Our eyewear shops want their own eyeglasses frame: a full-rim designer model with a deep polish and a tortoiseshell pattern that runs right through.
We sell it with plain lenses, and opticians swap these for prescription ones.

1. Volume: 2,000 frames a year, in repeat batches. It is a premium product, so look and feel come before cost.
2. Head: it must pass over heads up to 155 mm wide at the ears, several times a day for years, without cracking or working loose. Worn, it should press with no more than 1.5 N on each side.
3. Ears: their tops lie about 120 mm behind the bridge.
4. Nose: where a frame bears, it is 18 to 23 mm wide. Each flank opens by about 22° downward and about 25° toward the face.
5. Mass: 40 g at most with lenses, for all-day wear.
6. Storage: it folds into our case, which is 160 × 50 × 40 mm inside.
7. Temples: they open to a firm stop and stay where they are put, even with the frame held on its side.
8. Lenses: at least 32 mm high, so that progressive lenses fit, with the trade's 120° V bevel.
9. Service: an optician must be able to fit the frame to a head and change lenses with the heater and hand tools on the bench.
10. Environment: skin, sweat and cosmetics. The frame must meet ISO 12870, including its limit on nickel release.
11. Appearance: no fixings may show on the outside.
12. Maker: a small spectacle workshop with a router and skilled hand finishing. There is no budget for moulds, and the router takes single pieces of stock, not glued-up blanks.

---

**What the head asks for**

The heaviest regular load comes from putting the frame on. If the tips rest about 105 mm apart, a 155 mm head spreads each by 25 mm. Temples and front bend together, and I estimate 1.1 N at each tip for that. The ears lie 120 mm behind the bridge and the temple has to hook down behind them, so the tip acts about 130 mm behind the hinge. That is 1.1 × 130 = 143 N mm at the joint, and it decides most of the sizes below.

A pattern that runs through the material, with no moulds, points to cellulose acetate sheet. It mills cleanly, polishes, softens on an optician's heater and fuses to itself with acetone cement. Injection-moulded plastic would need tools, and a printed pattern would vanish at the first buffed edge. Acetate breaks near 30 MPa and creeps, so I keep bending stresses below half of that.

**A front deeper than its sheet**

The front is 145 mm wide and 44 mm high, with rims 5 mm from front to back. It bows on a 320 mm radius, so its corners lie 8.3 mm behind the crown. The bridge has a bump 1.5 mm proud. At each side the front must reach back to the temples, to a joint 20.5 mm behind the crown.

Cut in one piece, even from a curved blank, it would need sheet at least 13.7 mm thick: 12.2 mm from corner to joint, plus the bump. Nearly all of that would become chips. I use 8 mm sheet instead and add two end pieces and two nose pads, milled from 6 mm offcuts. The router can't take a glued-up blank, so the blocks are milled separately and then cemented into rebates. The blank is curved hot before milling, so that bending doesn't disturb the finished grooves and seats. It is then milled from both sides.

Each end piece is 11 mm high and 3.5 mm thick at the joint, and spreads to 5.6 mm where it is cemented. The tip is 139 mm from that face, which bends with 1.1 × 139 / 55 mm³ = 2.8 MPa. Further in, the upper rim is 5 mm high. If it carried the moment alone it would see 160 N mm / 20 mm³ = 8 MPa.

For the nose I weigh pads on wire arms against fixed wedges. Arms can be adjusted, but they add metal near the skin and small parts that work loose. The brief gives the nose, so I fix the pads: 18 mm long and 5 mm proud, with faces at 25° and crests about 23 mm apart. Each face has about 65 mm², so the frame's weight presses with less than 0.01 MPa, even where the flanks wedge the pads apart.

**Lenses held by a cold rim**

The lenses are bought: 2 mm plano, allyl resin, base 2, about 54 by 36 mm. A 120° V groove 0.6 mm deep runs round each opening. The lens is edged 0.1 mm over the groove all round, so the rim stays stretched by about 0.4 % once it has cooled. The optician warms the rim and presses the lens in from the front, with no screw or glue. The outline isn't round, so the lens can't turn. The tightest corner of an opening has a 6 mm radius, which admits a groove cutter of 4 mm radius. Both flanks of a groove are cut in one clamping.

**A hinge with nothing on the outside**

Riveted hinges would show their heads on the polished face. A spring hinge would add travel, but the bending already gives the 25 mm needed. I choose a bought five-knuckle hinge, 5 mm high, in gilt nickel silver. Its front half has a square mushroom foot that is sunk hot into the end piece, 2 mm deep, and at least 1.6 mm of acetate stays outside it.

The open stop is the cut end of the temple butting against the end piece. The pivot lies 2.5 mm inboard of the acetate, so the middle of the joint face is 4.25 mm from it. Spreading therefore pulls on the hinge with 143 / 4.25 = 34 N. The side of the foot offers 7 mm², which gives 4.9 MPa in the acetate.

An M1.4 × 5 screw drops in from above and engages more than five pitches in the lowest knuckle. Its nylon sleeve, 1.54 mm across, is squeezed in 1.5 mm bores. I estimate 9 N mm of friction from that. A temple held on its side needs about 3.5 N mm: 7 g acting about 50 mm out.

**Temples that keep their bend**

Plain acetate temples would be simplest. Midway, though, I want a slim section of 5 by 3 mm, and acetate alone slowly loses its set. A 1.4 mm nickel silver core has a bending stiffness of about 23,600 N mm², against 15,800 for the acetate round it. Without the core the temple would have to be about 4 mm thick to be as stiff, and it would still creep. With the core it stays 3 mm thick, with about 0.8 mm of cover, and keeps the bend the optician gives it.

The core is bought with the temple's hinge half welded to a barbed blade, 30 by 4 mm. Sixteen barbs, each 0.2 by 4 mm, take the 34 N at 2.7 MPa. This asks for a temple that is milled flat and straight from strip, takes its core while hot, and is bent afterwards. It is 11 mm high at the hinge and 8 mm at the round tip. The temples slope 6° against the front.

**Order of work**

1. Cement pads and end pieces into the front and let them harden.
2. Sink the front hinge halves.
3. Shoot the cores into the hot, straight temples.
4. Tumble the acetate with the hinges capped.
5. Mitre both faces of each joint, located from the hinge, so the open stop doesn't depend on how the acetate flowed.
6. Bend the temples over a form, mesh the knuckles and drive the screws.
7. Level the joints and buff.
8. Press in the lenses, then true the frame on a flat table.

**Check against the brief**

- Volume and cost: no moulds are needed, but the hours for 2,000 a year, 40 a week, are still to be worked out. Not costed.
- Head: the highest bending stress I find in the acetate at 1.1 N is in the slim part of the temple, 1.1 × 70 / 6.7 mm³ = 11.5 MPa, even if the core carried nothing. The lens's stretch adds 0.004 × 1,700 = 7 MPa to the upper rim's 8, which reaches the 15 I allow, so the lower rim's share must be worked out. Years of use, and the grip limit of 1.5 N, are to be tested.
- Ears: met. The bend is centred 119.5 mm behind the crown, against 120.
- Nose: met. At mid-height the pad faces run from about 18 to 23 mm apart, and they open 22° downward and 25° toward the face.
- Mass: met. Lenses and metal are 17 g, and the acetate is under 20 g: under 37 g, against 40.
- Case: met. Folded, the frame is 145 × 44 × about 35 mm, inside 160 × 50 × 40. The first temple folds 88.5°, and the second stops on it at 85.5°.
- Temples: the firm stop is met, at 4.9 MPa in the acetate of the 15 allowed. The friction is to be tested, as it rests on an assumed sleeve pressure.
- Lenses: met, at 36 mm high against 32, with the 120° bevel.
- Service: met for temple bends and lens changes. For lenses much steeper than base 2 the optician must also form the warm rim.
- ISO 12870: to be tested, along with sweat and cosmetics. Nickel release depends on the gilding of the hinges, which must be thickened if it fails; the core is buried, apart from its end at the joint.
- Appearance: met if the sheet is dark enough there. The hinges are anchored from inside, behind at least 0.8 mm of acetate.
- Maker: met. Every milled piece starts as single stock.

One weak spot is the cement under the end pieces. If it holds 20 MPa, it parts at 20 × 55 / 139 = about 8 N on a temple tip. That is seven times the load of putting the frame on, but a rough hand can pull with 14 N. This stays open: for 14 N the cemented face must widen from 5.6 to about 7.5 mm. The upper rim, if it carried the moment alone, would break sooner, at about 3 N with the lens's stretch, and must grow taller unless the lower rim carries enough. The fixed pads are undecided too: a nose far from the given shape needs them filed or replaced, and the shops have yet to say whether their opticians can do that.

design.py (build123d, millimetres) builds the pieces and their assembly, and ends with product, the parts list, where each made piece names the folder of its shop programs. Its other words: bodies: what moves as one, the first standing still; joins: how the copies of a body hold; joints: a tree, each at 0 in the pose drawn; holds_by: the pair that keeps a setting, or hand, or load; stops: copies that meet at the end of a range; order: each copy with the way it comes from, and how far; show: about six seconds of the product at work; set: formed after fitting; yearly: how many are made in a year; spec: the ratings, loads, sizes and flows of such a product.

FILE: design.py
"""Full-rim acetate spectacle frame with sunken five-knuckle hinges and wire-cored temples. Side 1 is the wearer's left (+x), side -1 its mirror image."""

from math import asin, atan2, cos, degrees, radians, sin, sqrt, tan

from build123d import *


# Front, in plan: y = 0 is the crown of its bow
HALF = 145 / 2
BOW_R, RIM_T = 320, 5
BUMP, BUMP_R, BUMP_BLEND = 1.5, 9, 10
JOINT = 20.5  # the end pieces meet the temples here, and stop them
END_T, END_SLANT, END_BLEND = 3.5, 5, 1.5  # end piece: thickness at the joint, angle of its inner face, radius at its root
OUTER_R, EDGE_R, WINDOW_R = 1.5, 0.8, 0.5  # rounds: outer side of end piece and temple, other edges, lens openings

# Front, in elevation, as corners (x, z, radius) of one half
HEIGHT, END_H = 44, 11
NOSE_FOOT, NOSE_TOP = (16.5, 2), (4, 32.5)
OUTLINE = [(5, 40, 8), (10, 42.5, 8), (40, HEIGHT, 400), (HALF, HEIGHT, OUTER_R), (HALF, HEIGHT - END_H, OUTER_R), (66.5, HEIGHT - END_H, 2.5),
           (64.5, 2.5, 11), (48, 0, 80), (32, 0, 80), (*NOSE_FOOT, 10), (*NOSE_TOP, 5)]
WINDOW = [(7, 37.5, 6), (40, 39, 400), (63, 39, 6), (60.5, 6, 8), (48, 4, 60), (32, 4, 60), (20, 5.5, 7)]

# Rebates in the back of the front, in which end pieces and pads are cemented
SEAT, SEAT_PLAY = 1, 0.05  # depth; room at each end of a pad
END_ROOT = 5.6  # width of the face by which an end piece is cemented

# Nose pads: wedges as wide as the rim, whose faces lie on the flanks of the nose
PAD_Z, PAD_L, PAD_W, PAD_H = 21, 18, 4.6, 5
PAD_SPLAY, PAD_DRAFT, PAD_EDGE_R = 25, 5, 0.5  # slope of the face toward the nose, and of that toward the lens

# Plano lens, base 2, with the 120 degree V bevel of spectacle lenses
LENS_R, LENS_T = 265, 2
LENS_X, LENS_Z, WRAP = 36, 22, 6.5  # its centre, and the angle by which it follows the bow
GROOVE_SINK, LENS_CROWN = 2.5, 0.8  # at that centre: the groove behind the front face, and the lens ahead of the groove
GROOVE_R, GROOVER_R = 450, 4  # the groove curves with the lens: the radius on which its cutter travels, and that cutter's own radius
GROOVE, BEVEL = 0.6, 120
LENS_GRIP = 0.1  # the lens is edged this much over the traced groove, and keeps the cold rim stretched by 0.4 %

# Five-knuckle spectacle hinge, 5 wide, sold as matched halves: origin on the pivot, +x toward the acetate, +y toward the temple's tip
PIVOT_OFF, BARREL_R, SETBACK, HEEL_R = 2.5, 1.6, 0.2, 0.8  # SETBACK keeps each leaf clear of the joint
TEMPLE_LEAF, FRONT_LEAF = (5.8, 0.1, 10), (6.5, 0.8, 4.5)  # length, thickness that the gusset runs out to, radius of the gusset
LEAF_END_R, SLOT_FLOOR, SLOT_ANGLE = 1.5, 1.8, 30
HINGE_H, KNUCKLE = 5, 0.8  # four thin knuckles over a thick one, which is tapped
KNUCKLE_PLAY, LEAD_IN = 0.025, 0.1  # play at each face; chamfer on the knuckles of the front half and on the screw's sleeve
FOOT_Y, FOOT_NECK, FOOT_HEAD = 3.7, (3, 1.3), (4.4, 0.7)  # square mushroom foot of the front half, as (width, depth)
FOOT_R = 1  # its corners

# Spectacle safety screw M1.4 x 5, slotted; the temple half is tapped for it
THREAD, PITCH, SCREW_L, CLEAR = 1.4, 0.3, 5, 1.5
HEAD_D, HEAD_H, HEAD_SLOT = 2, 0.8, 0.35
SLEEVE_D, SLEEVE_L = 1.54, 3  # its nylon sleeve is squeezed in the four free bores: it takes up their play and brakes the temple

# Temple, origin on the pivot: its outer face in plan as corners (x, y, radius)
TEMPLE_T, TIP_T = 3, 3.6  # it thins from END_T along the first straight, and swells again behind the ear
EAR_Y, TIP_Y = 99, 130
FLANK = [(PIVOT_OFF + END_T, 0, 0), (8.4, 55, 330), (4.5, EAR_Y, 55), (-13, 140, 0)]
TILT = 6  # slope of the temples against the front
NECK_Y, NECK_H, NECK_R, EAR_R, TIP_H = 65, 5, 400, 35, 8  # the temple from the side
FOLD, FOLD_SECOND = 88.5, 85.5  # a tip meets the front; the second temple lies on the first

# Spectacle core wire 1.4 with a barbed blade 30 x 4, sold straight with the temple's hinge half welded on
CORE_D, CORE_POINT = 1.4, 0.4
CORE_START, CORE_SHORT = 0.5, 7  # how far it stays from the joint face, and from the tip
BLADE_L, BLADE_H, BLADE_T, BLADE_TAPER = 30, 4, 1, 5
BARBS, BARB, BARB_PITCH, BARB_FROM = 8, 0.2, 2, 8  # on both faces; their square backs take the pull of the open stop

PIVOT = Vector(HALF - END_T - PIVOT_OFF, JOINT, HEIGHT - END_H / 2)
NOSE_ANGLE = degrees(atan2(NOSE_FOOT[0] - NOSE_TOP[0], NOSE_TOP[1] - NOSE_FOOT[1]))
LENS_PLANE = Pos(LENS_X, BOW_R - sqrt((BOW_R - GROOVE_SINK) ** 2 - LENS_X**2), LENS_Z) * Rot(0, 0, WRAP) * Location(Plane.XZ)
SPLAY = degrees(atan2(FLANK[1][0] - FLANK[0][0], FLANK[1][1]))
BLADE_X = (PIVOT_OFF + END_T) * cos(radians(SPLAY)) - (TEMPLE_T + BLADE_T) / 2  # the face of the blade that carries the hinge half
LEVELS = [-HINGE_H / 2, *[HINGE_H / 2 - k * KNUCKLE for k in range(4, -1, -1)]]  # faces of the knuckles, from below
TEMPLE_SLOTS = list(zip(LEVELS[1::2], LEVELS[2::2]))
FRONT_SLOTS = [(low - KNUCKLE_PLAY, high + KNUCKLE_PLAY) for low, high in zip(LEVELS[::2], LEVELS[1::2])]


def rounded(corners, close=False):
    """Straights between the corners, and at each an arc of its radius."""
    return FilletPolyline(*[c[:-1] for c in corners], radius=[c[-1] for c in (corners if close else corners[1:-1])], close=close)


def border(faces):
    """The edges round a patch of faces."""
    edges = [e for f in faces for e in f.edges()]
    return [e for e in edges if edges.count(e) == 1]


def handed(part, side):
    return part if side > 0 else part.mirror(Plane.YZ)


def at_pivot(side, turn=0):
    return Pos(side * PIVOT.X, PIVOT.Y, PIVOT.Z) * Rot(0, 0, -side * turn)


def at_temple(side):
    """On the pivot, with y along the slope of the temple."""
    return at_pivot(side) * Rot(-TILT, 0, 0)


def bow_y(x, depth=0):
    return BOW_R - sqrt((BOW_R - depth) ** 2 - x * x)


def at_pad(side):
    """The middle of a pad's seat, with x across the rim toward the lens."""
    lean = radians(NOSE_ANGLE)
    x = NOSE_FOOT[0] - (PAD_Z - NOSE_FOOT[1]) * tan(lean) + PAD_W / 2 * cos(lean)
    return Pos(side * x, bow_y(x, RIM_T) - SEAT, PAD_Z + PAD_W / 2 * sin(lean)) * Rot(0, 90 - side * (90 + NOSE_ANGLE), 0)


def pad_seat(side):
    with BuildPart() as seat:
        Box(1.5 * PAD_W, RIM_T, PAD_L + 2 * SEAT_PLAY, align=(Align.CENTER, Align.MIN, Align.CENTER))
    return at_pad(side) * seat.part


def end_seat(side):
    with BuildPart() as seat:
        with Locations((HALF - END_ROOT, bow_y(HALF - END_ROOT, RIM_T) - SEAT, PIVOT.Z)):
            Box(END_H, JOINT, 2 * END_H, align=(Align.MIN, Align.MIN, Align.CENTER))
    return handed(seat.part, side)


def bow(depth):
    """In plan, all that lies more than depth behind the front face, with the bump at the bridge."""
    with BuildSketch() as plan:
        with Locations((0, BOW_R)):
            Circle(BOW_R - depth)
        Rectangle(3 * HALF, 4 * JOINT, mode=Mode.INTERSECT)
        with Locations(Pos(0, depth - BUMP + BUMP_R) * Rot(0, 0, 90)):
            Circle(BUMP_R)
        fillet(plan.vertices().filter_by_position(Axis.X, -BUMP_R, BUMP_R), BUMP_BLEND)
    return plan.sketch


def outline():
    with BuildSketch() as elevation:
        with BuildLine():
            rounded(OUTLINE + [(-x, z, r) for x, z, r in OUTLINE[::-1]], close=True)
        make_face()
    return elevation.sketch


def window(side):
    with BuildSketch() as opening:
        with BuildLine():
            rounded([(side * x, z, r) for x, z, r in WINDOW], close=True)
        make_face()
    return opening.sketch


def groove_line(out, ahead=0, count=6):
    """Points along each edge of a lens opening, in the plane of the lens: so far outside it, and so far ahead of the groove's apex."""
    with BuildLine(mode=Mode.PRIVATE) as opening:
        rounded([((x - LENS_X) / cos(radians(WRAP)), z - LENS_Z, r) for x, z, r in WINDOW], close=True)
    spots = [[(e @ (k / count), (e % (k / count)).rotate(Axis.Z, 90)) for k in range(count + 1)] for e in opening.wire().order_edges()]
    return [[p + way * out + (0, 0, ahead - (p + way * (GROOVE - GROOVER_R)).X ** 2 / (2 * GROOVE_R)) for p, way in edge] for edge in spots]


def bevel(ridge):
    """The V round a lens, whose apex lies ridge outside the opening."""
    rings = [groove_line(ridge - abs(z) / tan(radians(BEVEL / 2)), z) for z in (-LENS_T, 0, LENS_T)]
    back, front = ([[(p.X, p.Y, z) for p in edge] for edge in rings[0]] for z in (-RIM_T, RIM_T))
    return LENS_PLANE * Solid.make_loft([Wire([Edge.make_spline(edge) for edge in ring]) for ring in (back, *rings, front)], ruled=True)


def front_body():
    """Rims and bridge, before grooves and rebates are cut."""
    with BuildPart() as front:
        extrude(bow(0) - bow(RIM_T), 2 * HEIGHT, both=True)
        with BuildSketch(Plane.XZ):
            add(outline())
        extrude(amount=JOINT, both=True, mode=Mode.INTERSECT)
        fillet(border([f for f in front.faces() if abs(f.normal_at().Y) < 1e-6]), EDGE_R)
        with BuildSketch(Plane.XZ):
            add([window(1), window(-1)])
        extrude(amount=JOINT, both=True, mode=Mode.SUBTRACT)
        fillet([e for f in front.faces() for w in f.inner_wires() for e in w.edges()], WINDOW_R)
    return front.part


def make_front():
    with BuildPart() as front:
        add(front_body())
        for side in (1, -1):
            add([handed(bevel(GROOVE), side), pad_seat(side), end_seat(side)], mode=Mode.SUBTRACT)
    return front.part


def make_nose_pad():
    high = SEAT + PAD_H
    with BuildPart() as pad:
        with BuildSketch():
            Trapezoid(PAD_W, high + 0.1, 90 - PAD_SPLAY, 90 - PAD_DRAFT, align=(Align.CENTER, Align.MIN))
        extrude(amount=PAD_L, both=True)
        with BuildSketch(Plane.ZY):
            with BuildLine():
                crest = ThreePointArc((-PAD_L / 2, SEAT), (0, high), (PAD_L / 2, SEAT))
                Polyline(crest @ 1, (PAD_L / 2, 0), (-PAD_L / 2, 0), crest @ 0)
            make_face()
        extrude(amount=PAD_W, both=True, mode=Mode.INTERSECT)
        fillet(pad.edges().filter_by(GeomType.ELLIPSE), PAD_EDGE_R)
    return pad.part


def end_block(joint=JOINT):
    """An end piece before its hinge is sunk, with its origin on the pivot."""
    inner, slant = HALF - END_T, JOINT * tan(radians(END_SLANT))
    with BuildSketch() as hollow:
        add(bow(RIM_T))
        Polygon((0, 0), (inner - slant, 0), (inner + slant, 2 * JOINT), (0, 2 * JOINT), align=None, mode=Mode.INTERSECT)
        fillet([v for v in hollow.vertices() if v.X > HALF / 2 and v.Y < JOINT], END_BLEND)
    with BuildPart() as block:
        with BuildSketch(Plane.XY.offset(PIVOT.Z)):
            with Locations((HALF, 0)):
                Rectangle(END_H, joint, align=(Align.MAX, Align.MIN))
            add(hollow.sketch, mode=Mode.SUBTRACT)
        extrude(amount=END_H / 2, both=True)
        fillet(block.edges().filter_by(Axis.Y).group_by(Axis.X)[-1], OUTER_R)
        fillet([e for e in block.edges().filter_by(Plane.XY) if HALF - END_H < e.center().X < inner and RIM_T < e.center().Y < JOINT], EDGE_R)
        add(end_seat(1), mode=Mode.INTERSECT)
    return Pos(-PIVOT) * block.part


def make_end_piece(side):
    with BuildPart() as end:
        add(end_block())
        add(Rot(0, 0, -END_SLANT) * make_front_hinge(1), mode=Mode.SUBTRACT)
    return handed(end.part, side)


def make_lens(side):
    with BuildPart() as lens:
        with Locations(LENS_PLANE * Pos(0, 0, LENS_CROWN - LENS_R) * Rot(0, 90, 0)):
            Sphere(LENS_R + LENS_T / 2)
            Sphere(LENS_R - LENS_T / 2, mode=Mode.SUBTRACT)
        add(bevel(GROOVE + LENS_GRIP), mode=Mode.INTERSECT)
    return handed(lens.part, side)


def hinge_half(leaf, back, slots, bore):
    """Barrel, hollow gusset and round-ended leaf, whose back lies so far from the pivot."""
    length, thickness, gusset = leaf
    face = PIVOT_OFF - thickness
    centre = Vector(face - gusset, sqrt((gusset + BARREL_R) ** 2 - (gusset - face) ** 2))
    shoulder, heel = centre.normalized() * BARREL_R, (sqrt(BARREL_R**2 - SETBACK**2), SETBACK)
    y = min(length, centre.Y)
    run_out = (centre.X + sqrt(gusset**2 - (centre.Y - y) ** 2), y)
    with BuildPart() as half:
        with BuildSketch() as profile:
            with BuildLine():
                ThreePointArc(heel, (0, -BARREL_R), shoulder)
                RadiusArc(shoulder, run_out, -gusset)
                Polyline(run_out, *[(face, length)] * (y < length), (back, length), (back, SETBACK), heel)
            make_face()
            fillet(profile.vertices().sort_by_distance(heel)[0], HEEL_R)
        extrude(amount=HINGE_H / 2, both=True)
        with BuildSketch(Plane.YZ):
            RectangleRounded(2 * length, HINGE_H, LEAF_END_R)
        extrude(amount=2 * back, both=True, mode=Mode.INTERSECT)
        for low, high in slots:
            with Locations(Rot(0, 0, SLOT_ANGLE) * Pos(SLOT_FLOOR, 0, low)):
                Box(4 * BARREL_R, 8 * BARREL_R, high - low, align=(Align.MAX, Align.CENTER, Align.MIN), mode=Mode.SUBTRACT)
        Hole(bore / 2)
    return half.part


def make_front_hinge(side):
    with BuildPart() as half:
        add(hinge_half(FRONT_LEAF, PIVOT_OFF, FRONT_SLOTS, CLEAR).mirror(Plane.XZ))
        chamfer([e for e in half.edges().filter_by(Plane.XY).filter_by(GeomType.CIRCLE) if abs(e.radius - BARREL_R) < 0.01], LEAD_IN)
        with BuildSketch(Plane.YZ.offset(PIVOT_OFF)):
            with Locations((-FOOT_Y, 0)):
                RectangleRounded(FOOT_NECK[0], FOOT_NECK[0], FOOT_R)
        extrude(amount=FOOT_NECK[1])
        with BuildSketch(Plane.YZ.offset(PIVOT_OFF + FOOT_NECK[1])):
            with Locations((-FOOT_Y, 0)):
                RectangleRounded(FOOT_HEAD[0], FOOT_HEAD[0], FOOT_R)
        extrude(amount=FOOT_HEAD[1])
    return handed(half.part, side)


def make_temple_hinge(side):
    with BuildPart() as half:
        add(hinge_half(TEMPLE_LEAF, BLADE_X, TEMPLE_SLOTS, THREAD))
        with Locations((0, 0, HINGE_H / 2)):  # the screw passes two knuckles, and is threaded into the third
            Hole(CLEAR / 2, 3.5 * KNUCKLE)
    return handed(half.part, side)


def slope(y):
    return Vector(y, -y * tan(radians(TILT)))


TIP = Vector(TIP_Y, TIP_H / 2 - PIVOT.Z)


def temple_outline():
    """The temple from the side, as (y, z): it narrows to the ear, drops, and widens to a round tip that stands on the floor."""
    drop = atan2(slope(EAR_Y).Y - TIP.Y, TIP_Y - EAR_Y)
    knee = Vector(tan((drop + radians(TILT)) / 2), 1) * (NECK_H / 2)
    with BuildSketch() as side:
        with BuildLine():
            edges = []
            for way in (1, -1):
                ear = slope(EAR_Y) + knee * way
                reach = TIP - ear
                touch = TIP + reach.normalized().rotate(Axis.Z, way * (90 + degrees(asin(TIP_H / 2 / reach.length)))) * (TIP_H / 2)
                corners = [Vector(0, way * END_H / 2), slope(NECK_Y) + (0, way * NECK_H / 2), ear, touch]
                edges.append(rounded([(c.X, c.Y, r) for c, r in zip(corners, (0, NECK_R, EAR_R + way * NECK_H / 2, 0))]))
            top, under = edges
            TangentArc(top @ 1, under @ 1, tangent=top % 1)
            Line(top @ 0, under @ 0)
        make_face()
    return side.sketch


def inward(depth):
    """The corners of the temple's outer face, moved in by depth."""
    points = [Vector(x, y) for x, y, _ in FLANK]
    normals = [(b - a).normalized().rotate(Axis.Z, 90) for a, b in zip(points, points[1:])]
    moved = [p + (a + b) * (depth / (1 + a.dot(b))) for p, a, b in zip(points, normals[:1] + normals, normals + normals[-1:])]
    return [(p.X, p.Y, r - depth) for p, (*_, r) in zip(moved, FLANK)]


def temple_plan():
    with BuildSketch() as plan:
        with BuildLine():
            outer = rounded(FLANK)
            inner = rounded([(PIVOT_OFF, 0, 0), *inward(TEMPLE_T)[1:-1], inward(TIP_T)[-1]])
            Line(outer @ 0, inner @ 0)
            Line(outer @ 1, inner @ 1)
        make_face()
    return plan.sketch


def temple_body(plan, elevation):
    """A temple without core and hinge, from its shapes from above and from the side."""
    with BuildPart() as temple:
        extrude(plan, HEIGHT, both=True)
        with BuildSketch(Plane.YZ):
            add(elevation)
        extrude(amount=HALF, both=True, mode=Mode.INTERSECT)
        for way, radius in ((1, OUTER_R), (-1, EDGE_R)):
            flank = [f for f in temple.faces() if way * f.normal_at().X > 0.8 and abs(f.normal_at().Z) < 1e-6]
            fillet([e for e in border(flank) if e.center().Y > 0.01], radius)
    return temple.part


def core_corners():
    """The centre line of the core, as corners (x, y, z, radius)."""
    plan = inward(TEMPLE_T / 2)
    start, bend, ear, far = (Vector(x, y, slope(y).Y) for x, y, _ in plan)
    tip = Vector(ear.X + (far.X - ear.X) * (TIP_Y - ear.Y) / (far.Y - ear.Y), TIP_Y, TIP.Y)
    start += (bend - start).normalized() * CORE_START
    tip -= (tip - ear).normalized() * (CORE_SHORT - TIP_H / 2)
    return [(*start, 0), (*bend, plan[1][2]), (*ear, EAR_R), (*tip, 0)]


def core_plane(along):
    """A section through the straight end of the core."""
    start, bend = (Vector(c[:3]) for c in core_corners()[:2])
    return Plane(start, x_dir=(bend - start).cross(Vector(0, 0, 1)), z_dir=bend - start).offset(along)


def make_core(side):
    """The core as it lies in the bent temple."""
    with BuildLine() as line:
        rounded(core_corners())
    neck = BLADE_L - BLADE_TAPER
    barbs = [(BLADE_T / 2 + out, BARB_FROM + k * BARB_PITCH) for k in range(BARBS) for out in (0, BARB)]
    flank = [(BLADE_T / 2, 0), *barbs, (BLADE_T / 2, BARB_FROM + BARBS * BARB_PITCH), (BLADE_T / 2, BLADE_L)]
    edge = [(BLADE_H / 2, 0), (BLADE_H / 2, neck), (CORE_D / 4, BLADE_L)]
    with BuildPart() as core:
        for plane, corners, mode in ((Plane.XZ, flank, Mode.ADD), (Plane.YZ, edge, Mode.INTERSECT)):
            with BuildSketch(core_plane(0) * Location(plane)):
                Polygon(*corners, *[(-u, v) for u, v in corners[::-1]], align=None)
            extrude(amount=BLADE_H, both=True, mode=mode)
        with BuildSketch(core_plane(neck)):
            Circle(CORE_D / 2)
        sweep(path=line.wire().trim(neck / line.wire().length, 1))
        chamfer(core.faces().sort_by(Axis.Y)[-1].edges(), CORE_POINT)
    return handed(core.part, side)


def make_temple(side):
    with BuildPart() as temple:
        add(temple_body(temple_plan(), temple_outline()))
        add([make_core(1), Rot(0, 0, -SPLAY) * make_temple_hinge(1)], mode=Mode.SUBTRACT)
        with BuildSketch(core_plane(0)):  # blade and hinge foot lie open at the joint face, where they went in
            Rectangle(BLADE_T, BLADE_H)
        extrude(amount=-1, mode=Mode.SUBTRACT)
        with Locations(Rot(0, 0, -SPLAY) * Pos(BLADE_X, SETBACK)):
            Box(BLADE_X, 1, HINGE_H, align=(Align.MAX, Align.MAX, Align.CENTER), mode=Mode.SUBTRACT)
    return handed(temple.part.transformed((TILT, 0, 0)), side)


def make_hinge_screw():
    with BuildPart() as screw:
        Cylinder(HEAD_D / 2, HEAD_H, align=(Align.CENTER, Align.CENTER, Align.MIN))
        fillet(screw.edges().group_by(Axis.Z)[-1], HEAD_H * 0.35)
        with Locations((0, 0, HEAD_H)):
            Box(2 * HEAD_D, HEAD_SLOT, HEAD_H, mode=Mode.SUBTRACT)
        Cylinder(SLEEVE_D / 2, SLEEVE_L, align=(Align.CENTER, Align.CENTER, Align.MAX))
        chamfer(screw.edges().group_by(Axis.Z)[0], LEAD_IN)
        Cylinder(THREAD / 2, SCREW_L, align=(Align.CENTER, Align.CENTER, Align.MAX))
        chamfer(screw.edges().group_by(Axis.Z)[0], PITCH * 0.6)
    return screw.part


if __name__ == "__main__":
    pad, screw = make_nose_pad(), make_hinge_screw()
    assembly = Compound(children=[
        Location() * make_front(),  # Front-1
        *[at_pad(side) * pad for side in (1, -1)],  # Nose pad
        at_pivot(1) * make_end_piece(1),  # End piece left-1
        at_pivot(-1) * make_end_piece(-1),  # End piece right-1
        Location() * make_lens(1),  # Lens left-1
        Location() * make_lens(-1),  # Lens right-1
        at_pivot(1, END_SLANT) * make_front_hinge(1),  # Front hinge left-1
        at_pivot(-1, END_SLANT) * make_front_hinge(-1),  # Front hinge right-1
        at_temple(1) * make_temple(1),  # Temple left-1
        at_temple(-1) * make_temple(-1),  # Temple right-1
        at_pivot(1) * make_core(1),  # Core left-1
        at_pivot(-1) * make_core(-1),  # Core right-1
        at_pivot(1, SPLAY) * make_temple_hinge(1),  # Temple hinge left-1
        at_pivot(-1, SPLAY) * make_temple_hinge(-1),  # Temple hinge right-1
        *[at_pivot(side) * Pos(0, 0, HINGE_H / 2) * Rot(0, 0, 60) * screw for side in (1, -1)],  # Hinge screw
    ])

SIDES = (("left", 1, 1), ("right", -1, 2))  # name, side, number of the copy
ACETATE = {"material": "acetate", "finish": "#52200e plastic"}
PLATED = {"material": "nickel silver", "finish": "gold"}
HINGED_CORE = "spectacle core wire 1.4 x 137, barbed blade 30 x 4, with three-knuckle hinge half 5 wide, M1.4, inclined 6 degrees, gilt nickel silver, "
product = {
    "name": "Acetate spectacle frame",
    "yearly": 2000,

    "pieces": {
        "Front": {"folder": "front", **ACETATE},
        "Nose pad": {"folder": "nose_pad", **ACETATE},
        **{f"End piece {s}": {"folder": f"end_piece_{s}", **ACETATE, "set": True} for s, *_ in SIDES},  # it flows round the hot hinge foot
        **{f"Temple {s}": {"folder": f"temple_{s}", **ACETATE, "set": True} for s, *_ in SIDES},  # it flows round the hot core, and is then bent with it
        **{f"Core {s}": {"bought": HINGED_CORE + s, **PLATED, "grams": 2.5} for s, *_ in SIDES},
        **{f"Temple hinge {s}": {"bought": HINGED_CORE + s, **PLATED, "grams": 0.9,
                                 "threads": [{"male": False, "d": THREAD, "pitch": PITCH, "from": [0, 0, LEVELS[1]], "to": [0, 0, LEVELS[0]]}]} for s, *_ in SIDES},
        **{f"Front hinge {s}": {"bought": f"spectacle sink-in front hinge half, two knuckles, 5 wide, matched to the temple half, gilt nickel silver, {s}", **PLATED, "grams": 0.6}
           for s, *_ in SIDES},
        **{f"Lens {s}": {"bought": f"plano spectacle lens, {s}, allyl resin, base 2, 2 mm, edged", "material": "acrylic", "finish": "clear", "grams": 4.4}
           for s, *_ in SIDES},
        "Hinge screw": {"bought": "spectacle safety screw M1.4 x 5, head 2, slotted, gilt stainless, with nylon friction sleeve", "material": "stainless steel 304", "finish": "gold",
                        "grams": 0.065, "threads": [{"male": True, "d": THREAD, "pitch": PITCH, "from": [0, 0, -SLEEVE_L], "to": [0, 0, -SCREW_L]}]},
    },
    "bodies": {"front": ["Front-1"], **{f"{s} temple": [f"Temple {s}-1", f"Core {s}-1", f"Temple hinge {s}-1", f"Hinge screw-{n}"] for s, _, n in SIDES}},
    "joins": [join for s, _, n in SIDES for join in (
        [f"Nose pad-{n}", "Front-1", "glue"],  # acetone cement, which fuses the acetate
        [f"End piece {s}-1", "Front-1", "glue"],
        [f"End piece {s}-1", f"Front hinge {s}-1", "stake"],  # heat staked: the hot foot is sunk into the acetate
        [f"Lens {s}-1", "Front-1", "snap"],  # only while the rim is warm
        [f"Temple {s}-1", f"Core {s}-1", "stake"],  # heat staked: core and foot are shot lengthwise into the hot, straight temple
        [f"Temple {s}-1", f"Temple hinge {s}-1", "stake"])],
    "joints": [{"name": f"fold {s}", "type": "hinge", "on": "front", "moves": f"{s} temple", "at": [side * PIVOT.X, PIVOT.Y, PIVOT.Z], "axis": [0, 0, side],
                "range": [0, FOLD], "holds_by": [f"Hinge screw-{n}", f"Front hinge {s}-1"]} for s, side, n in SIDES],
    # Whichever temple folds second stops on the other, at FOLD_SECOND
    "stops": [{"joint": f"fold {s}", "at": at, "between": [f"Temple {s}-1", other]} for s, *_ in SIDES for at, other in ((0, f"End piece {s}-1"), (FOLD, "Front-1"))],
    "order": [
        {"put": ["Front-1"]},
        {"put": ["Nose pad-1", "Nose pad-2", "End piece left-1", "End piece right-1"], "from": [0, 1, 0], "travel": 15},
        *[{"put": [f"Front hinge {s}-1"], "from": [-side * cos(radians(END_SLANT)), sin(radians(END_SLANT)), 0], "travel": 10} for s, side, _ in SIDES],
        *[step for s, side, n in SIDES for step in (
            {"group": f"{s} arm", "steps": [
                {"put": [f"Core {s}-1", f"Temple hinge {s}-1"]},
                {"put": [f"Temple {s}-1"], "from": list(Plane(at_temple(side)).y_dir), "travel": 140}]},
            {"put": [f"@{s} arm"], "from": [0, 1, 0], "travel": 15},
            {"put": [f"Hinge screw-{n}"], "from": [0, 0, 1], "travel": 12})],
        {"put": ["Lens right-1", "Lens left-1"], "from": [0, -1, 0], "travel": 15}],
    "show": [{"move": {"fold left": FOLD}, "seconds": 1.5}, {"move": {"fold right": FOLD_SECOND}, "seconds": 1.5},
             {"move": {"fold right": 0}, "seconds": 1.5}, {"move": {"fold left": 0}, "seconds": 1.5}],
    "spec": {"size": [148, 156, HEIGHT], "grams": 33,  # the load spreads each tip by 25, against the open stop, to pass a head 155 wide
             "loads": [{"on": f"Temple {s}-1", "newtons": 1.1, "way": [side, 0, 0], "at": [side * (PIVOT.X + core_corners()[-1][0]), JOINT + TIP_Y, TIP_H / 2]} for s, side, _ in SIDES]},
}
